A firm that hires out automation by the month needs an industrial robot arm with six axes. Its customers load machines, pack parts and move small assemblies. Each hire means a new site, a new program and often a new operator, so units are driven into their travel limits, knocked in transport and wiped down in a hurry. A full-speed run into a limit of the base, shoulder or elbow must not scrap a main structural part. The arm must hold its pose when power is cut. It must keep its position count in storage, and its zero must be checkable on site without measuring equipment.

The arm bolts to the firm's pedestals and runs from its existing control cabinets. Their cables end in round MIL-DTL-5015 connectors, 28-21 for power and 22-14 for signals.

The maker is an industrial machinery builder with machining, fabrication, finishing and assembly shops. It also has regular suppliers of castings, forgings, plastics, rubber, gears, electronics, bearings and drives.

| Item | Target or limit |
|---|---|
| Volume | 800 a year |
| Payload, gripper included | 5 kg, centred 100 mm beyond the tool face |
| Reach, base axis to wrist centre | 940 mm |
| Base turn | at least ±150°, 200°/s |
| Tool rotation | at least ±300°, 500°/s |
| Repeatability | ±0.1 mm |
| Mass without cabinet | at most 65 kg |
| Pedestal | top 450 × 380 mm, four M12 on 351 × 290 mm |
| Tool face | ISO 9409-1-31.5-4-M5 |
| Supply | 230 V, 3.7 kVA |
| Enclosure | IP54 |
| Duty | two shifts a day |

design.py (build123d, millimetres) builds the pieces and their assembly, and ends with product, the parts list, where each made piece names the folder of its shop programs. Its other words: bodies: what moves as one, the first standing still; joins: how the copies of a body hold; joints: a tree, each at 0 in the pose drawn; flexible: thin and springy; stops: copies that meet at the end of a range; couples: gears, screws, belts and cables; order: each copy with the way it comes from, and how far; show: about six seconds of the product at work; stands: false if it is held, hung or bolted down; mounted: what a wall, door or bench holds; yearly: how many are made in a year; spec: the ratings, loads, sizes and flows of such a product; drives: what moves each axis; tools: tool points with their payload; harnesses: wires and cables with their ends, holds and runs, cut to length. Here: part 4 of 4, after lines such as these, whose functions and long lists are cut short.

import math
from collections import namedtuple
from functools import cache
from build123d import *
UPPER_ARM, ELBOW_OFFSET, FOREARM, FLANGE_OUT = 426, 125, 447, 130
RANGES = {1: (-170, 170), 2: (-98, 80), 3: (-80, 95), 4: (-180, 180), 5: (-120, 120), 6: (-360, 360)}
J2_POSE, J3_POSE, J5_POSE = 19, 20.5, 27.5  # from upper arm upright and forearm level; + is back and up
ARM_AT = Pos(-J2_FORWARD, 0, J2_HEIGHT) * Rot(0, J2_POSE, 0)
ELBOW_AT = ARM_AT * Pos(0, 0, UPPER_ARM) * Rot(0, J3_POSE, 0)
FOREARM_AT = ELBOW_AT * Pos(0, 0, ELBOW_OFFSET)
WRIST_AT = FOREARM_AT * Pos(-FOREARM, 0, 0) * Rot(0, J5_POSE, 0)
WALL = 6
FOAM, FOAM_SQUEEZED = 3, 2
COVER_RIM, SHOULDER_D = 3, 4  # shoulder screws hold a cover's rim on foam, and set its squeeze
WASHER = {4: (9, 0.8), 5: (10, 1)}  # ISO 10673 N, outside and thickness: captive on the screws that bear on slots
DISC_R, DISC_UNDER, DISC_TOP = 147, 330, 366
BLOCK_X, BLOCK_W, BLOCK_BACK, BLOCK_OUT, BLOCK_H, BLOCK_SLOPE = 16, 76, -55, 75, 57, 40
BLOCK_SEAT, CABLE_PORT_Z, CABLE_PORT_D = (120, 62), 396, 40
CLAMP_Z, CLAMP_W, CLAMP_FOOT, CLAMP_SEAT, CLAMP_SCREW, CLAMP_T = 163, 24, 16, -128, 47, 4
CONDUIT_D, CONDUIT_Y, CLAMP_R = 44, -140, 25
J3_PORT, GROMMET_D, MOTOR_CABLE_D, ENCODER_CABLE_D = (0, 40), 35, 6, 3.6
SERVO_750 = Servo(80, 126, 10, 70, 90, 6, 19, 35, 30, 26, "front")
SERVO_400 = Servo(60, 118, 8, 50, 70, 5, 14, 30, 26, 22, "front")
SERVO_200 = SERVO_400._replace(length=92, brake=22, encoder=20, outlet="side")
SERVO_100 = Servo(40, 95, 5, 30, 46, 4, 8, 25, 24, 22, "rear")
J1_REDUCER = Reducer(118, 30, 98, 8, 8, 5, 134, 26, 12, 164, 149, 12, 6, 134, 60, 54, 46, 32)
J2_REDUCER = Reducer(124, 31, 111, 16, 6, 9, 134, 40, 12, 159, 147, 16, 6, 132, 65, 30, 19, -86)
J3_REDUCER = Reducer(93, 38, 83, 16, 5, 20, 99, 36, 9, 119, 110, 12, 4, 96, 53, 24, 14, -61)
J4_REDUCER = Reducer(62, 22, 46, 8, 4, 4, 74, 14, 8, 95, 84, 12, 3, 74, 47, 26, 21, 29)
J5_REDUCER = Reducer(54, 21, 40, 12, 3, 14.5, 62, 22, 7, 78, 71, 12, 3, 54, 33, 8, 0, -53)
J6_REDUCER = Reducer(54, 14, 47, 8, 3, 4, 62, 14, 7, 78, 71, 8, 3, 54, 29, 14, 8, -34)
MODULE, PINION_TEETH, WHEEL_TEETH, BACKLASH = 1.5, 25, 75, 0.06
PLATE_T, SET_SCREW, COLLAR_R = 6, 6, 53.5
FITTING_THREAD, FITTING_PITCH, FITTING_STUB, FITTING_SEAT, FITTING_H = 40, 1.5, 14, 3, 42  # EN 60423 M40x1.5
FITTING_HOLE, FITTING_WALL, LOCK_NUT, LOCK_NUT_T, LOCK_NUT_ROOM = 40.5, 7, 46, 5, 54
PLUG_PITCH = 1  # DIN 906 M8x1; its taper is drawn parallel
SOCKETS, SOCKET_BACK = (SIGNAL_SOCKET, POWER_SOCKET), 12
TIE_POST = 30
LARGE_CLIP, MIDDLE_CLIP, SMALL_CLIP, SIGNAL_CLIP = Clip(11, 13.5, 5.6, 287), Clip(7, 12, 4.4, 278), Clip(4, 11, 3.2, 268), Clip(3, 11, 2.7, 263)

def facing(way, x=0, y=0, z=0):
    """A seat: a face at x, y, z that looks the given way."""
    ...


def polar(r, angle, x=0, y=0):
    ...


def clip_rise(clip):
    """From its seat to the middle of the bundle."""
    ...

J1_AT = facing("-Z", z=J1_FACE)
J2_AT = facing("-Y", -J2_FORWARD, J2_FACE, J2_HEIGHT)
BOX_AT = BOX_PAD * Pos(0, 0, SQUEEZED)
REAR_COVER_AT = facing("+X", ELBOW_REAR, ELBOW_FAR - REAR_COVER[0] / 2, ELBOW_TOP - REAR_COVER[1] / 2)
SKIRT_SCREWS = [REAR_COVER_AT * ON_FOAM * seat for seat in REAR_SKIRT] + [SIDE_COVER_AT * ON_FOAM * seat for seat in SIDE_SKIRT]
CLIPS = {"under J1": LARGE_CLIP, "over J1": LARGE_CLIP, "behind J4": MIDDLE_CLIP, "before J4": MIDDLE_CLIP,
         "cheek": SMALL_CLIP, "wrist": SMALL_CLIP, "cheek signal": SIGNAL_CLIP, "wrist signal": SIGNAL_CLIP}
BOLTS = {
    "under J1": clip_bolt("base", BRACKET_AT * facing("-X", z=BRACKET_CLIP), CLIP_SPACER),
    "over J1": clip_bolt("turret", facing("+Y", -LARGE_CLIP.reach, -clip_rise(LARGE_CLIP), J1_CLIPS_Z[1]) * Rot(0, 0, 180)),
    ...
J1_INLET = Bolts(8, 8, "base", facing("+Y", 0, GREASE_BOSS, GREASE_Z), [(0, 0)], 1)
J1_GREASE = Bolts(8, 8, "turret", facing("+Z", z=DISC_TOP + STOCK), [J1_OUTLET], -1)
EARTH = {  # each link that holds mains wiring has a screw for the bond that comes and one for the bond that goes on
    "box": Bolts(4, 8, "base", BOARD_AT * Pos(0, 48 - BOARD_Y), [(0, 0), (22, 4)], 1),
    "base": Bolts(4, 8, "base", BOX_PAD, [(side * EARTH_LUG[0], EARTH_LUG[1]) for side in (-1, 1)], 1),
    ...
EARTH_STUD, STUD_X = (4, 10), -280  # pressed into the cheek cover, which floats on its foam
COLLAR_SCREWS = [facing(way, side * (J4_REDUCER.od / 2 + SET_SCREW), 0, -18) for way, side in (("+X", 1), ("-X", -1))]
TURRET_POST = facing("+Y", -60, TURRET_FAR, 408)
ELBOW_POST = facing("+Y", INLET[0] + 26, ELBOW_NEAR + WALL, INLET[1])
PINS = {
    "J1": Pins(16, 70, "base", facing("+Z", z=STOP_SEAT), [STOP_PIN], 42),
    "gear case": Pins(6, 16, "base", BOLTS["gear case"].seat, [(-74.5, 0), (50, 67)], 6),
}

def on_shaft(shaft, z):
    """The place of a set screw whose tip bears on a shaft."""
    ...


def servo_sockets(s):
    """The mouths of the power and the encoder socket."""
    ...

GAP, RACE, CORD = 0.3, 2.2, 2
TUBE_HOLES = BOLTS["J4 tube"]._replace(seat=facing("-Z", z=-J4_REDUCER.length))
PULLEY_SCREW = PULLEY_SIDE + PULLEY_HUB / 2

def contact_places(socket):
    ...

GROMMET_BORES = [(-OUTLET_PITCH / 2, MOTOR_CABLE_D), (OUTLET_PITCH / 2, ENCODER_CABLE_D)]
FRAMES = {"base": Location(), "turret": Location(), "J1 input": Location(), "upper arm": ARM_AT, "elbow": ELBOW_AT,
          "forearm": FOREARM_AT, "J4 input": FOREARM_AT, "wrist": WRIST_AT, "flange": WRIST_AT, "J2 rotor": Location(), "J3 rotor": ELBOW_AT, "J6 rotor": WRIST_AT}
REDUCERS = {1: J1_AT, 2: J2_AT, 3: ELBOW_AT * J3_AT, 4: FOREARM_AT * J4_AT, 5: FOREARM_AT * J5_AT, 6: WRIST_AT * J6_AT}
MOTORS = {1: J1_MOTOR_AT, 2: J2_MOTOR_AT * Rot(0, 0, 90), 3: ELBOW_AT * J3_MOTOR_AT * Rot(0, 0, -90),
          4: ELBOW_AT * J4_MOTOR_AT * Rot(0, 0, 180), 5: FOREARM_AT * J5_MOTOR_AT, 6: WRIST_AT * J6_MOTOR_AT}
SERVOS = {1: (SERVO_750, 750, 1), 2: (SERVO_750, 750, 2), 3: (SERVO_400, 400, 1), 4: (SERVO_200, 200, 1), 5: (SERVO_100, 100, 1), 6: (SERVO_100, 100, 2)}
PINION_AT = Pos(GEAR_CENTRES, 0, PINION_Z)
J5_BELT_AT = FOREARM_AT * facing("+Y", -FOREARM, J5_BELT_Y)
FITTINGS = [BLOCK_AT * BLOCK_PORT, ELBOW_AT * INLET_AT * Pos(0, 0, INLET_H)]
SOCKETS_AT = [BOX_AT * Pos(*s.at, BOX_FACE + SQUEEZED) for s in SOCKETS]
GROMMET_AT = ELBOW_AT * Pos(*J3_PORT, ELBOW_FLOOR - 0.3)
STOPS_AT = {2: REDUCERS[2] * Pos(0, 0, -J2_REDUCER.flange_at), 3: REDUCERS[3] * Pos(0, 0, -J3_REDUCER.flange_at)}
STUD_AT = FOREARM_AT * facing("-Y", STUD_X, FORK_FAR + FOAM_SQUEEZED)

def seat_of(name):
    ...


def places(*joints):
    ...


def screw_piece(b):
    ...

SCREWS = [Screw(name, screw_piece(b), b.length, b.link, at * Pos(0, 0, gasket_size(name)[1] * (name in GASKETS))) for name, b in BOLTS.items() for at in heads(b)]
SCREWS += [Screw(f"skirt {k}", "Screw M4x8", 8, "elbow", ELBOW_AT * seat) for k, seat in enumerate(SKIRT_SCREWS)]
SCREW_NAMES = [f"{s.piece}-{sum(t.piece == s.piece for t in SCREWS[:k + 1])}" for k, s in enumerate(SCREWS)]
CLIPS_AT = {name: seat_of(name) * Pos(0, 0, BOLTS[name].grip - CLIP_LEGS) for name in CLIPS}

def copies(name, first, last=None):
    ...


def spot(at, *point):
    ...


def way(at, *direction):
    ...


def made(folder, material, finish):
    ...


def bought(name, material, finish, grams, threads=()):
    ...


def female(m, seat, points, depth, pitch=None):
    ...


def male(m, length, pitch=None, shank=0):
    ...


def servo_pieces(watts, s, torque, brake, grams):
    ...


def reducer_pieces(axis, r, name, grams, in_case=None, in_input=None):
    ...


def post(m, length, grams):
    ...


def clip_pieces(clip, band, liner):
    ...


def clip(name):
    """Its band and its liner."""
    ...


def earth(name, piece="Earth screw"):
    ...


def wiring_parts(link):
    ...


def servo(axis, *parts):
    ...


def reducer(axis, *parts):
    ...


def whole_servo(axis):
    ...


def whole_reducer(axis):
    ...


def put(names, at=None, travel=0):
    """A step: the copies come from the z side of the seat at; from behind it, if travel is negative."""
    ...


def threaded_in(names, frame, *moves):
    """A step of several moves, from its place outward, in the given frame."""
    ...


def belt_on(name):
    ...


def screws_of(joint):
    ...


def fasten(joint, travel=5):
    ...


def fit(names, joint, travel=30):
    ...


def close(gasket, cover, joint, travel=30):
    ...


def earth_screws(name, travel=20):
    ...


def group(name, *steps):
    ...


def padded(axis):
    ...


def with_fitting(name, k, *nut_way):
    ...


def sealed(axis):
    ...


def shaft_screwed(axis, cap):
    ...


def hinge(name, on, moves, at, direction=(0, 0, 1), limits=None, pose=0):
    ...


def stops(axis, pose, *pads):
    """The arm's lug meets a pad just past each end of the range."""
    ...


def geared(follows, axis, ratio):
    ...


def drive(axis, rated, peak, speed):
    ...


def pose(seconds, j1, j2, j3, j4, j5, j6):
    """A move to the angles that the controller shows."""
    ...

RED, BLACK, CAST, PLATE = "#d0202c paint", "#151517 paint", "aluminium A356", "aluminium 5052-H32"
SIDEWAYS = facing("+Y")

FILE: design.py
BODIES = {
    "base": ["Base-1"],
    "turret": ["Turret-1", "Conduit block-1", "Conduit fitting-1", "Conduit lock nut-1", "J2 motor cover-1", "J2 cover gasket-1", "Lip seal-1", "J1 O-ring-1", "J2 O-ring-1",
               "J1 V-ring-1", "Tie post-1", *copies("Grease plug", 1, 3), "J2 stop block-1", *copies("J2 stop pad", 1, 2), *wiring_parts("turret"), *reducer(1), *reducer(2), *servo(2)],
    "upper arm": ["Upper arm-1", "Shoulder ring-1", "Elbow ring-1", "Conduit clamp-1", *copies("Core plug", 1, 3), *copies("Sealing cap", 1, 2),
                  *reducer(2, "output"), *reducer(3, "output")],
    "elbow": ["Elbow housing-1", "Conduit flange-1", "Conduit fitting-2", "Conduit lock nut-2", "Elbow rear cover-1", "Elbow top cover-1", "J4 motor cover-1", "J4 motor plate-1",
              "J4 belt-1", "J3 O-ring-1", "Grommet-1", "Elbow gasket-1", "Rear cover seal-1", "J4 cover seal-1", "Tie post-2", "J3 stop block-1", *copies("J3 stop pad", 1, 2),
              *wiring_parts("elbow"), *reducer(3), *reducer(4, "output"), *servo(3), *servo(4)],
    "forearm": ["Forearm-1", "Belt cover-1", "Cheek cover-1", "Forearm hatch-1", "J4 collar-1", "J4 cable tube-1", "J5 stub-1", "J5 cable bush-1", "J5 motor plate-1", "J5 belt-1",
                "J5 bearing inner ring-1", "Hatch gasket-1", *copies("Fork gasket", 1, 2), *copies("Set screw", 5, 6),
                "Earth stud-1", "Earth nut-1", *earth("cheek cover", "Earth lock washer"), *wiring_parts("forearm"), *reducer(4), *reducer(5), *servo(5)],
    "wrist": ["Wrist body-1", "Wrist cover-1", "Wrist gasket-1", "Wrist end cap-1", "J6 adapter-1", "Lip seal-2", "J5 bearing outer ring-1",
              *wiring_parts("wrist"), *reducer(5, "output"), *reducer(6), *servo(6)],
    "flange": ["Tool flange-1", "Sealing cap-3", *reducer(6, "output")],
    "J1 input": ["J1 gear wheel-1", *reducer(1, "input")],
    "J1 rotor": ["J1 pinion-1", "Set screw-1", *servo(1, "rotor")],
    "J2 rotor": [*reducer(2, "input"), *servo(2, "rotor")],
    "J3 rotor": [*reducer(3, "input"), *servo(3, "rotor")],
    "J4 input": ["J4 reducer pulley-1", *reducer(4, "input")],
    "J4 rotor": ["J4 motor pulley-1", "Set screw-2", *servo(4, "rotor")],
    "J5 input": ["J5 reducer pulley-1", "Set screw-3", *reducer(5, "input")],
    "J5 rotor": ["J5 motor pulley-1", "Set screw-4", *servo(5, "rotor")],
    "J6 rotor": [*reducer(6, "input"), *servo(6, "rotor")],
}


# The controller's cabinet holds the supplies, one servo amplifier for each axis, and the stop circuit, which takes the torque off and lets the brakes close.
# Its breakers and the amplifiers' current limits protect all wires of the arm.
#   Phases U, V, W and PE, 230 V: from each amplifier through the power socket to its motor, at the amps below and three times that for seconds
#   Brakes, 24 V, 0.4 A each: from each amplifier's brake output through the power socket
#   Encoders, 5 V, 0.5 A in all, and an RS-485 pair each: through the signal socket and the encoder board
#   Turn counters, 3.6 V: from the lithium cell on the encoder board, behind a diode and a resistor
# The wiring parts at plug pairs behind the connector box, in the elbow and in the forearm, so that each of these, and the J4 belt, comes off alone.
# Earth goes from link to link on wires of its own. The encoder cables' screens end on pin 4, which the board joins to the connector box.
PHASES = {1: ("AWG20", 4.2), 2: ("AWG20", 4.2), 3: ("AWG22", 2.6), 4: ("AWG24", 1.5), 5: ("AWG24", 0.9), 6: ("AWG24", 0.9)}
MOTOR_LEADS = (("U", "red"), ("V", "white"), ("W", "black"), ("PE", "green-yellow"), ("BRAKE+", "brown"), ("BRAKE-", "blue"))
ENCODER_COLOURS = ("red", "black", "orange", "grey", "blue", "violet")
PLUGS = {"m": "Micro-Fit 2x3", "e": "JST GH 6"}
PAIRS = {"m": "Micro-Fit 2x3", "e": "PicoBlade 6"}


def encoder_nets(axis):
    return ["+5V", "GND", "VBAT", "SCREEN", f"SD{axis}+", f"SD{axis}-"]


SIGNAL_NETS = ["+5V", "GND"] * 2 + [net for axis in SERVOS for net in encoder_nets(axis)[4:]]


def solder_cups(name, k):
    at = SOCKETS_AT[k]
    pins = {str(pin): spot(at, x, y, -SOCKET_BACK) for pin, (x, y) in enumerate(contact_places(SOCKETS[k]), 1)}
    return {"on": name, "by": "solder", "at": spot(at, 0, 0, -SOCKET_BACK), "out": way(at, 0, 0, -1), "pins": pins}


def motor_end(kind, axis):
    s = SERVOS[axis][0]
    at = MOTORS[axis] * servo_sockets(s)["me".index(kind)]
    return {"on": servo(axis, "brake" if (s.outlet, kind) == ("side", "m") else "encoder")[0], "by": "lead" if axis == 3 else PLUGS[kind],
            "at": spot(at), "out": way(at), "row": way(at, 1, 0, 0)}


def motor_ends(*axes):
    return {f"{kind}{axis}": motor_end(kind, axis) for axis in axes for kind in "me"}


# Where the plug pairs lie: the plug, the link, a seat that looks toward the motor, and the harnesses on both sides
Pair = namedtuple("Pair", "plug link seat harnesses")
PLUG_PAIRS = {
    "large": Pair("Mini-Fit 2x6", "base", facing("-X", 205, 30, 182), ("Power", "Arm")),
    "small": Pair("Micro-Fit 2x12", "base", facing("-X", 205, 30, 160), ("Power", "Arm")),
    "m3 pair": Pair(PAIRS["m"], "elbow", facing("-Z", -9, 40, 118), ("Arm", "J3 motor lead")),
    "e3 pair": Pair(PAIRS["e"], "elbow", facing("-Z", 9, 40, 112), ("Arm", "J3 encoder lead")),
    "m5 pair": Pair(PAIRS["m"], "elbow", facing("+X", 68, 42, 156), ("Arm", "Forearm")),
    "e5 pair": Pair(PAIRS["e"], "elbow", facing("+X", 68, 42, 170), ("Arm", "Forearm")),
    "m6 pair": Pair(PAIRS["m"], "elbow", facing("+X", 68, 22, 156), ("Arm", "Forearm")),
    "e6 pair": Pair(PAIRS["e"], "elbow", facing("+X", 68, 22, 170), ("Arm", "Forearm")),
    "m6 wrist": Pair(PAIRS["m"], "forearm", facing("+Y", -322, 38, 30), ("Forearm", "Wrist")),
    "e6 wrist": Pair(PAIRS["e"], "forearm", facing("+Y", -322, 38, -30), ("Forearm", "Wrist encoder")),
}


def pair_ends(harness):
    ends = {}
    for name, p in PLUG_PAIRS.items():
        if harness in p.harnesses:
            at, side = FRAMES[p.link] * p.seat, p.harnesses.index(harness)
            ends[name] = {"by": p.plug, "body": p.link, "at": spot(at), "out": way(at, 0, 0, 2 * side - 1), "row": way(at, 1, 0, 0),
                          "mates": f"{p.harnesses[1 - side]}.{name}", "keyed": "numbered sleeves"}
    return ends


def earth_ring(name, k, *out):
    """Under a link's screw k; out is in the plane of its seat."""
    at = places(EARTH[name])[k]
    return {"on": earth(name)[k], "by": "ring M4", "at": spot(at), "out": way(at, *out, 0), "row": way(at)}


def hold(frame, point, along, **by):
    return {**by, "at": spot(frame, *point), "along": way(frame, *along)}


def clipped(*names):
    return {name: hold(CLIPS_AT[name], (-CLIPS[name].reach, 0, clip_rise(CLIPS[name])), (0, 1, 0), by=clip(name)[1]) for name in names}


def covered(cover, *via):
    return {"via": list(via), "cover": cover}


def fan(start, lengths):
    return [[start, length, end] for end, length in lengths.items()]


def motor_cores(axis):
    """Net, pin, size, colour and amps."""
    size, amps = PHASES[axis]
    return [("PE" if lead == "PE" else f"M{axis} {lead}", pin, size if pin < 5 else "AWG24", colour, amps if pin < 4 else 0.4 * (pin > 4))
            for pin, (lead, colour) in enumerate(MOTOR_LEADS, 1)]


def motor_wires(axis, start, end):
    first = {"socket": 6 * (axis - 1), "large": 6 * (axis - 1), "small": 6 * (axis - 3)}
    return [[net, f"{start}.{first.get(start, 0) + pin}", f"{end}.{first.get(end, 0) + pin}", f"{size} PTFE flex 600 V {colour}", amps]
            for net, pin, size, colour, amps in motor_cores(axis)]


def encoder_cable(axis, start, end, d=3):
    cores = [[net, str(pin), str(pin), colour, 0.1] for pin, (net, colour) in enumerate(zip(encoder_nets(axis), ENCODER_COLOURS), 1)]
    return {"kind": "6x0.08 screened robot torsion cable, twisted pairs", "d": d, "from": start, "to": end, "cores": cores}


def bond(start, end, size="1.5 mm2"):
    return ["PE", f"{start}.1", f"{end}.1", f"{size} PTFE flex green-yellow"]


def j3_lead(kind, name, cable):
    bore = GROMMET_BORES["me".index(kind)][0]
    return {"name": name, "after": servo(3)[0], "ends": {f"{kind}3": motor_end(kind, 3), **pair_ends(name)},
            "holds": {"grommet": hold(GROMMET_AT, (bore, 0, WALL - 0.5), (0, 0, 1), by="Grommet-1")},
            "runs": [[f"{kind}3", 57, "grommet", 50, f"{kind}3 pair"]], "cables": [cable]}


CONDUIT_WAY = [(55, -182, -2), *[(0, CONDUIT_Y, CLAMP_Z + z) for z in (-30, 0, 30)], (28, -160, 320), (68, -200, 480)]
WRIST_WAYS = {"m": [(-5, 55, 8), (-10, 35, 20), (20, 33, 30)], "e": [(0, 62, -8), (-20, 35, -15), (0, 30, -32), (36, 25, -32)]}
SERVICE_LOOP = 170  # it lies in the column, and lets the connector box stand on the floor behind the base with all its plugs in
HARNESSES = [
    {"name": "Signal", "after": "Encoder board-1",
     "ends": {"socket": solder_cups("Signal socket-1", 0), "board": {"board": "Encoder board-1", "ref": "J7"}},
     "runs": [covered("twisted", "socket", 70, "board")],
     "wires": [[net, f"socket.{pin}", f"board.{pin}", f"AWG26 PTFE {ENCODER_COLOURS[(pin - 1) % 2 + 4 * (pin > 4)]}", 0.25 if pin < 5 else 0.05]
               for pin, net in enumerate(SIGNAL_NETS, 1)]},
    # Soldered and sleeved on the bench; its plugs pass the socket's hole
    {"name": "Power", "after": earth("box")[0],
     "ends": {"socket": solder_cups("Power socket-1", 1), "box": earth_ring("box", 0, 0, -1), **pair_ends("Power")},
     "runs": [["socket", 150, "large"], ["socket", 150, "small"], ["socket", 90, "box"]],
     "wires": [wire for axis in SERVOS for wire in motor_wires(axis, "socket", "large" if axis < 3 else "small")]
     + [["PE", "socket.37", "box.1", "1.5 mm2 PTFE flex green-yellow"]]},
    {"name": "Earth bond", "after": earth("base")[0],
     "ends": {"box": earth_ring("box", 1, 0, -1), "base": earth_ring("base", 0, 0, -1)},
     "runs": [["box", 135 + SERVICE_LOOP, [235, -35, 125], [180, -60, 110], [190, -65, 160], "base"]],
     "wires": [bond("box", "base")]},
    # Where they twist with J1 and J4, the wires lie loose between two clips
    {"name": "Arm", "after": "Conduit clamp-1",
     "ends": {**pair_ends("Arm"), **motor_ends(1, 2, 4), **{f"b{axis}": {"board": "Encoder board-1", "ref": f"J{axis}", "keyed": "numbered sleeves"} for axis in SERVOS},
              "base": earth_ring("base", 1, 0, -1), "turret in": earth_ring("turret", 1, 0, 1), "turret out": earth_ring("turret", 0, 1, 0), "elbow": earth_ring("elbow", 1, -1, 0)},
     "holds": {"window": hold(Location(), (235, 16, 128), (1, 0, 0)),
               "column": hold(Location(), (150, 10, 105), (0, 0, 1)),
               **clipped("under J1", "over J1"),
               "chamber": hold(Location(), (85, 0, 412), (0, 0, 1), body="turret"),
               "J2 post": hold(TURRET_POST, (9, 0, 20), (0, 1, 0), tie="Tie post-1"),
               "block": hold(FITTINGS[0], (0, 0, FITTING_SEAT + 3), (0, 0, 1), by="Conduit fitting-1"),
               "inlet": hold(FITTINGS[1], (0, 0, FITTING_SEAT + 3), (0, 0, 1), by="Conduit fitting-2"),
               "elbow post": hold(ELBOW_AT * ELBOW_POST, (-10, 0, 20), (0, 0, 1), tie="Tie post-2")},
     "runs": [*[[f"b{axis}", 77 if 2 < axis < 5 else 83, "window"] for axis in SERVOS],
              ["window", 145 + SERVICE_LOOP, [200, -15, 110], [175, -60, 130], [165, -50, 185], [130, -20, 180], "e1"],
              covered("braid", "window", 95 + SERVICE_LOOP, [195, -10, 115], [175, -65, 135], [150, -35, 175], "column"),
              covered("braid", "large", 105 + SERVICE_LOOP, [165, 55, 170], [185, 85, 125], [150, 75, 140], [135, 35, 185], "m1"),
              covered("braid", "large", 110 + SERVICE_LOOP, [165, 60, 190], [130, 90, 200], [120, 70, 160], [145, 25, 150], "column"),
              covered("braid", "small", 90 + SERVICE_LOOP, [170, 55, 150], [180, 90, 110], [150, 70, 100], [152, 30, 140], "column"),
              ["base", 145, "column"],
              covered("braid", "column", 200, [50, 0, 33], "under J1"),
              ["under J1", 356, "over J1"],
              covered("braid", "over J1", 130, [40, 0, 452], "chamber"),
              ["chamber", 75, "turret in"], ["chamber", 135, [20, -32, 376], "turret out"],
              covered("braid", "chamber", 170, [30, 16, 388], [-28, 38, 392], "J2 post"), *[["J2 post", 105, f"{kind}2"] for kind in "me"],
              covered("braid", "chamber", 165, [BLOCK_X, BLOCK_BACK, CABLE_PORT_Z], "block"),
              covered("conduit 33", "block", 820, *[spot(ARM_AT, *p) for p in CONDUIT_WAY], "inlet"),  # soft PUR robot conduit; it glides in its eye, so its two bows share the slack
              ["inlet", 68, "elbow post"],
              *fan("elbow post", {"m3 pair": 110, "e3 pair": 105, "m4": 100, "e4": 100, "m5 pair": 95, "e5 pair": 100, "m6 pair": 70, "e6 pair": 80, "elbow": 135})],
     "wires": [*motor_wires(1, "large", "m1"), *motor_wires(2, "large", "m2"), *motor_wires(4, "small", "m4"),
               *[wire for axis in (3, 5, 6) for wire in motor_wires(axis, "small", f"m{axis} pair")], bond("base", "turret in"), bond("turret out", "elbow")],
     "cables": [encoder_cable(axis, f"b{axis}", f"e{axis} pair" if axis in (3, 5, 6) else f"e{axis}") for axis in SERVOS]},
    j3_lead("m", "J3 motor lead", {"kind": "6x0.34 motor cable 600 V", "d": MOTOR_CABLE_D, "from": "m3 pair", "to": "m3",
                                   "cores": [[net, str(pin), str(pin), colour, amps] for net, pin, _, colour, amps in motor_cores(3)]}),
    j3_lead("e", "J3 encoder lead", encoder_cable(3, "e3 pair", "e3", ENCODER_CABLE_D)),
    {"name": "Forearm", "after": "Conduit clamp-1",
     "ends": {**pair_ends("Forearm"), **motor_ends(5), "elbow": earth_ring("elbow", 0, 1, 0), "forearm": earth_ring("forearm", 0, -0.8, 0.6)},
     "holds": clipped("behind J4", "before J4"),
     "runs": [*fan("behind J4", {"m5 pair": 90, "e5 pair": 105, "m6 pair": 80, "e6 pair": 100, "elbow": 100}),
              ["behind J4", 337, spot(FOREARM_AT, -90, 0, 0), "before J4"],
              ["before J4", 130, spot(FOREARM_AT, -338, 30, 20), spot(FOREARM_AT, -325, 68, 8), "e5"],
              *fan("before J4", {"m5": 105, "m6 wrist": 60, "forearm": 105}), ["before J4", 140, spot(FOREARM_AT, -345, 0, 0), "e6 wrist"]],
     "wires": [*motor_wires(5, "m5 pair", "m5"), *motor_wires(6, "m6 pair", "m6 wrist"), bond("elbow", "forearm")],
     "cables": [encoder_cable(5, "e5 pair", "e5"), encoder_cable(6, "e6 pair", "e6 wrist")]},
    # Over J5 the motor's wires lie loose in an insulating sleeve, and the encoder's screened cable lies apart from them, in clips of its own.
    # Both pass along the axis and go on in a long bow in the wrist, which spreads the twist
    {"name": "Wrist", "after": "J5 belt-1",
     "ends": {**pair_ends("Wrist"), "m6": motor_end("m", 6), "forearm": earth_ring("forearm", 1, -1, 0), "earth": earth_ring("wrist", 0, -0.6, 0.8)},
     "holds": clipped("cheek", "wrist"),
     "runs": [covered("sleeve", "m6 wrist", 85, "cheek"), ["forearm", 175, spot(FOREARM_AT, -310, 0, 41), "cheek"],
              covered("sleeve", "cheek", 235, *[spot(WRIST_AT, *p) for p in WRIST_WAYS["m"]], "wrist"), *fan("wrist", {"m6": 42, "earth": 62})],
     "wires": [*motor_wires(6, "m6 wrist", "m6"), bond("forearm", "earth", "AWG20")]},
    {"name": "Wrist encoder", "after": "J5 belt-1",
     "ends": {**pair_ends("Wrist encoder"), "e6": motor_end("e", 6)},
     "holds": clipped("cheek signal", "wrist signal"),
     "runs": [["e6 wrist", 75, "cheek signal", 245, *[spot(WRIST_AT, *p) for p in WRIST_WAYS["e"]], "wrist signal", 34, "e6"]],
     "cables": [encoder_cable(6, "e6 wrist", "e6")]},
    {"name": "Cover bond", "after": "Fork gasket-2",
     "ends": {"forearm": earth_ring("forearm", 2, -0.8, -0.6),
              "cover": {"on": "Earth stud-1", "by": "ring M4", "at": spot(STUD_AT), "out": way(STUD_AT, 0, -1, 0), "row": way(STUD_AT)}},
     "runs": [["forearm", 170, *[spot(FOREARM_AT, *p) for p in ((-255, 45, 5), (-265, 30, -25), (-275, 60, -22))], "cover"]],
     "wires": [bond("forearm", "cover", "AWG20")]},
]

product = {
    "name": "Six-axis industrial robot arm, 5 kg, 940 mm",
    "yearly": 800,
    "pieces": {
        "Base": made("base", CAST, BLACK),
        "Turret": made("turret", CAST, RED),
        "Upper arm": made("upper_arm", CAST, RED),
        "Elbow housing": made("elbow_housing", CAST, RED),
        "Forearm": made("forearm", CAST, RED),
        "Wrist body": made("wrist_body", CAST, RED),
        "Gear case": made("gear_case", CAST, "aluminium"),
        "Connector box": made("connector_box", CAST, BLACK),
        "Conduit block": made("conduit_block", CAST, BLACK),
        "Conduit flange": made("conduit_flange", CAST, BLACK),
        "Conduit clamp": made("conduit_clamp", "acetal (POM)", "black plastic"),
        "J2 motor cover": made("j2_motor_cover", "ABS", "black plastic"),
        "Elbow rear cover": made("elbow_rear_cover", "ABS", "black plastic"),
        "J4 motor cover": made("j4_motor_cover", "ABS", "black plastic"),
        "Belt cover": made("belt_cover", "ABS", "black plastic"),
        "Forearm hatch": made("forearm_hatch", "ABS", "black plastic"),
        "Elbow top cover": made("elbow_top_cover", PLATE, BLACK),
        "Cheek cover": made("cheek_cover", PLATE, RED),
        "Wrist cover": made("wrist_cover", PLATE, RED),
        "Bottom cover": made("bottom_cover", PLATE, BLACK),
        "Bottom gasket": made("bottom_gasket", "rubber NBR", "black rubber"),
        "Box gasket": made("box_gasket", "rubber NBR", "black rubber"),
        "Elbow gasket": made("elbow_gasket", "rubber NBR", "black rubber"),
        "Wrist gasket": made("wrist_gasket", "rubber NBR", "black rubber"),
        "Rear cover seal": made("rear_cover_seal", "foam", "black rubber"),  # closed-cell EPDM
        "J4 cover seal": made("j4_cover_seal", "foam", "black rubber"),
        "J2 cover gasket": made("j2_cover_gasket", "foam", "black rubber"),
        "Fork gasket": made("fork_gasket", "foam", "black rubber"),
        "Hatch gasket": made("hatch_gasket", "foam", "black rubber"),
        "J2 stop block": made("j2_stop_block", "aluminium 7075-T6", "aluminium"),
        "J3 stop block": made("j3_stop_block", "aluminium 7075-T6", "aluminium"),
        "J2 stop pad": made("j2_stop_pad", "TPU", "black rubber"),  # 70 Shore D
        "J3 stop pad": made("j3_stop_pad", "TPU", "black rubber"),
        "J4 motor plate": made("j4_motor_plate", PLATE, "aluminium"),
        "J5 motor plate": made("j5_motor_plate", PLATE, "aluminium"),
        "Cable bracket": made("cable_bracket", "structural steel S355", "zinc steel"),
        "Shoulder ring": made("shoulder_ring", "steel C45", "blackened steel"),
        "Elbow ring": made("elbow_ring", "steel C45", "blackened steel"),
        "J4 collar": made("j4_collar", "steel C45", "blackened steel"),
        "J1 cable tube": made("j1_cable_tube", "steel C45", "bright steel"),
        "J4 cable tube": made("j4_cable_tube", "acetal (POM)", "black plastic"),
        "J5 cable bush": made("j5_cable_bush", "acetal (POM)", "black plastic"),
        "J5 stub": made("j5_stub", "steel C45", "blackened steel"),
        "J6 adapter": made("j6_adapter", "aluminium 6061-T6", "aluminium"),
        "Wrist end cap": made("wrist_end_cap", "aluminium 6061-T6", RED),
        "Tool flange": made("tool_flange", "steel C45", "nickel"),
        "J1 gear wheel": made("j1_gear_wheel", "case-hardening steel 16MnCr5", "grey steel"),
        "J1 pinion": made("j1_pinion", "case-hardening steel 16MnCr5", "grey steel"),
        "Encoder board": made("encoder_board", "FR4", "green"),
        "J1 stop holder": made("j1_stop_holder", "aluminium 7075-T6", "black anodised aluminium"),
        "Battery cover": made("battery_cover", PLATE, BLACK),
        "Battery gasket": made("battery_gasket", "rubber NBR", "black rubber"),
        **servo_pieces(750, SERVO_750, 2.39, 3.2, 2700),
        **servo_pieces(400, SERVO_400, 1.27, 1.5, 1450),
        **servo_pieces(200, SERVO_200, 0.64, 1.5, 1100),
        **servo_pieces(100, SERVO_100, 0.32, 0.35, 600),
        **reducer_pieces(1, J1_REDUCER, "cycloidal reducer with main bearing, hollow, 27 to 1, 150 N m, bore 46", 4600, in_input=BOLTS["J1 wheel"]),
        **reducer_pieces(2, J2_REDUCER, "cycloidal reducer with main bearing, two-stage, 121 to 1, 245 N m", 4700),
        **reducer_pieces(3, J3_REDUCER, "strain wave reducer, high-torque unit 25, 80 to 1, 82 N m, with crossed roller bearing", 1600),
        **reducer_pieces(4, J4_REDUCER, "strain wave reducer, hollow unit 20, 50 to 1, 25 N m, bore 21, with crossed roller bearing", 1250, TUBE_HOLES, BOLTS["J4 pulley"]),
        **reducer_pieces(5, J5_REDUCER, "strain wave reducer, unit 17, 50 to 1, 16 N m, with input shaft and crossed roller bearing", 640),
        **reducer_pieces(6, J6_REDUCER, "strain wave reducer, unit 17, 50 to 1, 16 N m, with crossed roller bearing", 560),
        **{f"J{k} O-ring": {"bought": f"ORING {r.back - 3}x{CORD}"} for k, r in ((1, J1_REDUCER), (2, J2_REDUCER), (3, J3_REDUCER))},
        "Lip seal": bought("rotary shaft seal 40 x 62 x 7, type A, nbr", "rubber", "black rubber", 27),
        "J1 V-ring": bought("V-ring axial shaft seal V-160 L for shafts of 155 to 165, nbr", "rubber NBR", "black rubber", 22),
        "Sealing cap": bought("sealing end cap 16 x 4, steel covered in nbr", "rubber NBR", "black rubber", 2),
        "Core plug": bought("rubber blanking grommet for a 36 mm hole, 5 mm panel", "rubber NBR", "black rubber", 5),
        "J5 bearing outer ring": bought("thin section bearing 50 x 65 x 7, radial, sealed, C3 clearance, 6.1 kN", "bearing steel", "ground steel", 31),
        "J5 bearing inner ring": bought("thin section bearing 50 x 65 x 7, radial, sealed, C3 clearance, 6.1 kN", "bearing steel", "ground steel", 21),
        "J4 reducer pulley": bought("timing pulley HTD 3M, 40 teeth, 9 mm belt, bore 21, six bolt holes", "aluminium 6061", "aluminium", 28),
        "J4 motor pulley": bought("timing pulley HTD 3M, 30 teeth, 9 mm belt, bore 14, keyway", "aluminium 6061", "aluminium", 23, female(4, on_shaft(14, PULLEY_SCREW), [(0, 0)], SET_SCREW)),
        "J5 reducer pulley": bought("timing pulley HTD 3M, 36 teeth, 9 mm belt, bore 8, keyway", "aluminium 6061", "aluminium", 33, female(4, on_shaft(8, PULLEY_SCREW), [(0, 0)], SET_SCREW)),
        "J5 motor pulley": bought("timing pulley HTD 3M, 30 teeth, 9 mm belt, bore 8, keyway", "aluminium 6061", "aluminium", 24, female(4, on_shaft(8, PULLEY_SCREW), [(0, 0)], SET_SCREW)),
        "J4 belt": {**bought("timing belt HTD 3M, 3 mm pitch, 9 wide, endless, 306 long, 102 teeth", "rubber", "black rubber", 6), "flexible": True},
        "J5 belt": {**bought("timing belt HTD 3M, 3 mm pitch, 9 wide, endless, 360 long, 120 teeth", "rubber", "black rubber", 7), "flexible": True},
        "Gear case pin": bought("hardened dowel pin 6 m6 x 16, steel, ISO 8734", "hardened steel, 60 HRC", "ground steel", 3.6),
        "J1 stop pin": {"bought": "ISO2338 {}x{}".format(*PINS["J1"])},
        "J1 stop buffer": bought("polyurethane rubber buffer sleeve 28 x 42 for a 16 mm pin, 90 Shore A", "TPU", "black rubber", 23),
        "Grease nipple": bought("long grease nipple, cone head DIN 71412 A, M8x1, 56 long", "free-cutting steel 11SMnPb30", "zinc steel", 32, male(J1_INLET.m, J1_INLET.length, PLUG_PITCH)),
        "Nipple grommet": bought("rubber grommet for a 16 mm hole, bore 10, 5 mm panel", "rubber NBR", "black rubber", 2),
        "Conduit fitting": bought("straight fitting for corrugated conduit 44, M40x1.5, with sealing washer", "PA6", "black plastic", 46, male(FITTING_THREAD, FITTING_STUB, FITTING_PITCH)),
        "Conduit lock nut": bought("lock nut M40x1.5 for cable glands, 46 across flats, nickel-plated brass", "brass C360", "nickel", 22,
                                   female(FITTING_THREAD, Location(), [(0, 0)], LOCK_NUT_T, FITTING_PITCH)),
        "Signal socket": bought("circular flange socket MS3102 22-14, 19 solder cups, 13 A", "aluminium", "#8f8fd0 paint", 60),
        "Power socket": bought("power inlet, circular flange socket MS3102 28-21P, 37 pins with solder cups, 13 A 500 V", "aluminium", BLACK, 100),
        "Signal socket gasket": bought("flat nitrile flange gasket for shell 22, 1 mm", "rubber NBR", "black rubber", 1),
        "Power socket gasket": bought("flat nitrile flange gasket for shell 28, 1 mm", "rubber NBR", "black rubber", 1),
        "Grommet": bought("slit rubber cable grommet for a 35 mm hole, 6 mm panel, for two cables of 6 and 3.6 mm", "rubber", "black rubber", 8),
        "Tie post": post(4, TIE_POST, 10),
        "Clip spacer": bought("aluminium round spacer M5 x 20, plain, outside 10", "aluminium 6061", "aluminium", 3),
        **clip_pieces(LARGE_CLIP, 5.7, 1.2),
        **clip_pieces(MIDDLE_CLIP, 4.7, 0.8),
        **clip_pieces(SMALL_CLIP, 3.9, 0.5),
        **clip_pieces(SIGNAL_CLIP, 3.7, 0.4),
        "Set screw": {"bought": f"ISO4026 M4x{SET_SCREW} with nylon patch"},
        "Grease plug": bought("taper screw plug DIN906 M8x1, steel, hexagon socket 4", "mild steel S235", "blackened steel", 2.5, male(J1_GREASE.m, J1_GREASE.length, PLUG_PITCH)),
        "Earth screw": {"bought": "ISO4762 M{}x{}".format(*EARTH["box"]), "finish": "zinc steel"},
        "Earth stud": {"bought": "STUD M{}x{}".format(*EARTH_STUD), "finish": "zinc steel"},
        "Earth nut": {"bought": f"ISO4032 M{EARTH_STUD[0]}", "finish": "zinc steel"},
        "Earth lock washer": bought("serrated lock washer DIN 6798 A4.3", "spring steel", "zinc steel", 0.3),
        "Shoulder screw": bought("shoulder screw 4 x 5, M3, 12.9, zinc flake, with nylon patch", "alloy steel 42CrMo4", "zinc steel", 1.5,
                                 male(3, BOLTS["hatch"].length + FOAM_SQUEEZED, shank=COVER_RIM + FOAM_SQUEEZED)),

        **{screw_piece(b): bought(f"socket cap screw M{b.m}x{b.length} with captive plain washer, ISO 10644, 10.9, zinc flake, with nylon patch all round",
                                  "alloy steel 42CrMo4", "zinc steel", grams, male(b.m, b.length - WASHER[b.m][1]))
           for b, grams in ((BOLTS["J5 plate"], 2.4), (BOLTS["J4 plate"], 4.2))},
        **{s.piece: {"bought": s.piece.replace("Screw", "ISO4762") + " 12.9, zinc flake, with nylon patch all round", "finish": "zinc steel"}
           for s in SCREWS if s.piece.startswith("Screw")},
    },
    "bodies": {link: names + [name for name, s in zip(SCREW_NAMES, SCREWS) if s.link == link] for link, names in BODIES.items()},
    # Liquid sealant lies under the gear case, the J1 carrier, the J1 to J3 motors and the conduit block and flange; they count as screwed only
    "joins": [["J1 cable tube-1", "Gear case-1", "press"], ["Lip seal-1", "Turret-1", "press"], ["Lip seal-2", "Wrist end cap-1", "press"],
              ["J5 bearing outer ring-1", "Wrist body-1", "press"], ["J5 cable bush-1", "J5 stub-1", "press"], ["J1 stop buffer-1", "J1 stop pin-1", "press"],
              ["J1 stop pin-1", "J1 stop holder-1", "press"], ["J1 V-ring-1", "Turret-1", "press"], ["Earth stud-1", "Cheek cover-1", "press"],
              *[[name, "Base-1", "press"] for name in copies("Gear case pin", 1, 2)],
              *[[f"Sealing cap-{k}", *reducer(axis, "output"), "press"] for k, axis in enumerate((2, 3, 6), 1)],
              *[[pad, f"J{axis} stop block-1", "glue"] for axis in STOPS_AT for pad in copies(f"J{axis} stop pad", 1, 2)]],
    "joints": [
        hinge("J1", "base", "turret", Pos(0, 0, DISC_UNDER), limits=RANGES[1]),
        hinge("J2", "turret", "upper arm", ARM_AT, (0, 1, 0), RANGES[2], J2_POSE),
        hinge("J3", "upper arm", "elbow", ELBOW_AT, (0, 1, 0), RANGES[3], J3_POSE),
        hinge("J4", "elbow", "forearm", REDUCERS[4], limits=RANGES[4]),
        hinge("J5", "forearm", "wrist", WRIST_AT, (0, 1, 0), RANGES[5], J5_POSE),
        hinge("J6", "wrist", "flange", REDUCERS[6], limits=RANGES[6]),
        hinge("J1 input", "base", "J1 input", REDUCERS[1], (0, 0, -1)),
        hinge("J1 rotor", "base", "J1 rotor", MOTORS[1], (0, 0, -1)),
        hinge("J2 rotor", "turret", "J2 rotor", MOTORS[2]),
        hinge("J3 rotor", "elbow", "J3 rotor", MOTORS[3]),
        hinge("J4 input", "elbow", "J4 input", REDUCERS[4]),
        hinge("J4 rotor", "elbow", "J4 rotor", MOTORS[4]),
        hinge("J5 input", "forearm", "J5 input", REDUCERS[5]),
        hinge("J5 rotor", "forearm", "J5 rotor", MOTORS[5]),
        hinge("J6 rotor", "wrist", "J6 rotor", MOTORS[6], (0, 0, -1)),
    ],
    "stops": [*stops(2, J2_POSE, 1, 2), *stops(3, J3_POSE, 2, 1)],
    "couples": [
        geared("J1 input", 1, 27),
        {"follows": "J1 rotor", "drive": "J1 input", "ratio": -WHEEL_TEETH / PINION_TEETH, "between": ["J1 pinion-1", "J1 gear wheel-1"]},
        geared("J2 rotor", 2, 121),
        geared("J3 rotor", 3, 80),
        geared("J4 input", 4, 51),
        {"follows": "J4 rotor", "drive": "J4 input", "between": ["J4 motor pulley-1", "J4 reducer pulley-1"], "belt": "J4 belt-1"},
        geared("J5 input", 5, -50),
        {"follows": "J5 rotor", "drive": "J5 input", "between": ["J5 motor pulley-1", "J5 reducer pulley-1"], "belt": "J5 belt-1"},
        geared("J6 rotor", 6, -50),
    ],
    # Rated is the lesser of the reducer's torque and the motor's through its gearing; the amplifiers limit the peak
    "drives": [drive(1, 150, 400, 237), drive(2, 230, 460, 267), drive(3, 81, 178, 370), drive(4, 25, 55, 337), drive(5, 14.4, 34, 600), drive(6, 11, 30, 588)],
    "tools": [{"on": "Tool flange-1", "at": spot(WRIST_AT, -FLANGE_OUT, 0, 0), "payload_kg": 5}],
    "harnesses": HARNESSES,
    "order": [
        put("Base-1"),
        put(copies("Gear case pin", 1, 2), J1_AT, 300),
        sealed(1),
        group("turret", put("Turret-1"), put("Tie post-1", SIDEWAYS, 20), put("Grease plug-1", J1_AT, -15), put("Lip seal-1", J1_AT, 50), put("J1 V-ring-1", J1_AT, 20),
              *fit("@J1 reducer", "J1 flange", 50)),
        put("@turret", J1_AT, -90),
        fasten("J1 carrier"),
        *fit("J1 gear wheel-1", "J1 wheel", 280),
        group("J1 motor", put(whole_servo(1)), put("J1 pinion-1", PINION_AT, 40), put("Set screw-1", SIDEWAYS, 15)),
        group("gear case", put("Gear case-1"), put("J1 cable tube-1", J1_AT, -60), *fit("Cable bracket-1", "bracket"), *fit("@J1 motor", "J1 motor", 60)),
        *fit("@gear case", "gear case", 380),
        group("J1 stop", put("J1 stop holder-1"), put("J1 stop pin-1", J1_AT, -35), put("J1 stop buffer-1", J1_AT, -50)),
        threaded_in("@J1 stop", Location(), (-5, 5, 0), (0, 0, -25), (0, 60, 0)),  # under the turret's skirt
        fasten("J1 stop"),
        put("Nipple grommet-1", SIDEWAYS, 15),
        put("Grease nipple-1", SIDEWAYS, 70),
        sealed(2),
        put("@J2 reducer", J2_AT, 100),
        *fit(whole_servo(2), "J2 motor", 60),  # its shaft centres the reducer before that is screwed tight
        fasten("J2 flange"),
        *shaft_screwed(2, 1),
        padded(2),
        *fit("@J2 stop", "J2 stop", 50),
        put(copies("Grease plug", 2, 3), SIDEWAYS, 15),
        with_fitting("Conduit block", 1, (0, 0, -6.5), (0, *polar(70, BLOCK_SLOPE - 90))),
        put("@conduit block", SIDEWAYS, -60),
        fasten("block ear"),
        fasten("block"),
        group("upper arm", put("Upper arm-1"), put(copies("Core plug", 1, 3), SIDEWAYS, 15)),
        put("@upper arm", J2_AT, 50),
        *fit("Shoulder ring-1", "J2 output", 50),
        sealed(3),
        padded(3),
        group("elbow", put("Elbow housing-1"), put("Tie post-2", SIDEWAYS, 150), put("Grommet-1", ELBOW_AT, -15), *earth_screws("elbow", 130),
              *fit("@J3 reducer", "J3 flange", 70), *fit("@J3 stop", "J3 stop", 40), *fit(whole_servo(3), "J3 motor", 60), *shaft_screwed(3, 2)),
        put("@elbow", SIDEWAYS, 50),
        *fit("Elbow ring-1", "J3 output", 40),
        group("J4 reducer", put(whole_reducer(4)), *fit("J4 cable tube-1", "J4 tube", 110)),
        group("wrist body", put("Wrist body-1"), put(["J5 bearing outer ring-1", "J5 bearing inner ring-1"], SIDEWAYS, 20),
              *earth_screws("wrist", 40), *fit(clip("wrist"), "wrist", 40), *fit(clip("wrist signal"), "wrist signal", 40)),
        group("J5 stub", put("J5 stub-1"), put("J5 cable bush-1", SIDEWAYS, 30)),
        group("J6 drive", put("J6 adapter-1"), *fit(whole_servo(6), "J6 motor", 40), put(whole_reducer(6), REDUCERS[6], 40), *shaft_screwed(6, 3)),
        group("end cap", put("Wrist end cap-1"), put("Lip seal-2", REDUCERS[6], -30)),
        group("J5 motor", put("J5 motor plate-1"), *fit(whole_servo(5), "J5 motor", 40), put("J5 motor pulley-1", MOTORS[5], -30), put("Set screw-4", MOTORS[5] * SIDEWAYS, 15)),
        group("J5 reducer", put(whole_reducer(5)), put("J5 reducer pulley-1", SIDEWAYS, -30), put("Set screw-3", J5_BELT_AT * SIDEWAYS, 15)),
        group("forearm",
              put("Forearm-1"), *earth_screws("forearm", 100), *fit("@J4 reducer", "J4 flange", 50), put("J4 collar-1", REDUCERS[4], 90),
              *[put(f"Set screw-{5 + k}", REDUCERS[4] * at, 15) for k, at in enumerate(COLLAR_SCREWS)],
              put("@wrist body", REDUCERS[4], -150), *fit("@J5 reducer", "J5 flange", 60), fasten("J5 output"), *fit("@J5 stub", "stub", 50),
              *fit("@J6 drive", "J6 flange", 150), *fit("Tool flange-1", "tool flange"), *fit("@end cap", "end cap", 40),
              put("@J5 motor", SIDEWAYS, -130), belt_on("J5 belt-1"), fasten("J5 plate"), fasten("J5 draw"),
              *fit(clip("cheek"), "cheek"), *fit(clip("cheek signal"), "cheek signal"),
              *[threaded_in(name, WRIST_AT, (2, 0, 0), (0, 0, -120)) for name in ("Wrist gasket-1", "Wrist cover-1")],
              threaded_in(screws_of("wrist cover"), WRIST_AT, (9, 0, 0), (0, 0, -120))),  # they are tightened with J5 turned square to the forearm
        put("@forearm", REDUCERS[4], -80),
        fasten("J4 output"),
        *fit("J4 reducer pulley-1", "J4 pulley", 160),
        group("J4 motor", put("J4 motor plate-1"), *fit(whole_servo(4), "J4 motor", 40), put("J4 motor pulley-1", MOTORS[4], -30), put("Set screw-2", MOTORS[4] * SIDEWAYS, 15)),
        put("@J4 motor", SIDEWAYS, 60),
        belt_on("J4 belt-1"),
        fasten("J4 plate"),
        put("Box gasket-1", BOX_AT, 30),
        *earth_screws("base"),
        *earth_screws("turret", 90),
        with_fitting("Conduit flange", 2, (0, 0, -30)),
        *fit("@conduit flange", "inlet"),
        *fit("Conduit clamp-1", "clamp", 60),
        put("Clip spacer-1", seat_of("under J1"), 30),
        *[step for name in ("under J1", "over J1", "behind J4", "before J4") for step in fit(clip(name), name)],
        *close("Bottom gasket-1", "Bottom cover-1", "bottom cover"),
        group("connector box", put("Connector box-1"), put(["Signal socket gasket-1", "Power socket gasket-1"], BOX_AT, 20),
              *fit(["Signal socket-1", "Power socket-1"], "sockets"), *fit("Encoder board-1", "board", 100), *earth_screws("box", 100)),
        put("@connector box", BOX_AT, 40),
        fasten("box", 120),
        *close("Battery gasket-1", "Battery cover-1", "battery cover"),
        *close("J2 cover gasket-1", "J2 motor cover-1", "J2 cover", 140),
        *[put(name, ELBOW_AT * REAR_COVER_AT, 30) for name in ("Rear cover seal-1", "Elbow rear cover-1")],
        *[put(name, SIDEWAYS, 80) for name in ("J4 cover seal-1", "J4 motor cover-1")],
        *[fasten(f"skirt {k}") for k in range(len(SKIRT_SCREWS))],
        *close("Elbow gasket-1", "Elbow top cover-1", "top cover"),
        *close("Fork gasket-1", "Belt cover-1", "belt cover"),
        group("cheek cover", put("Cheek cover-1"), put("Earth stud-1", STUD_AT, -15), put(earth("cheek cover", "Earth lock washer"), STUD_AT, 15), put("Earth nut-1", STUD_AT, 15)),
        *close("Fork gasket-2", "@cheek cover", "cheek cover"),
        *close("Hatch gasket-1", "Forearm hatch-1", "hatch"),
    ],
    "show": [pose(1.2, 60, -35, -5, 0, -50, 0), pose(0.6, 60, -62, -8, 0, -20, 90), pose(0.6, 60, -25, 5, 0, -70, 90), pose(1.1, -30, -10, 15, 120, 60, -90),
             pose(1.0, -115, -35, -5, 0, -50, -180), pose(0.6, -115, -62, -8, 0, -20, -180), pose(1.4, 0, J2_POSE, J3_POSE, 0, J5_POSE, 0)],
    "stands": False,
    "mounted": ["Base-1"],
    # Nominal figures; the watts are the supply capacity of the cabinet, 3.7 kVA
    "spec": {"grams": 53000, "volts": 230, "watts": 3700, "ip": 54, "mates": [["Tool flange-1", "PCD 31.5"]]},
}
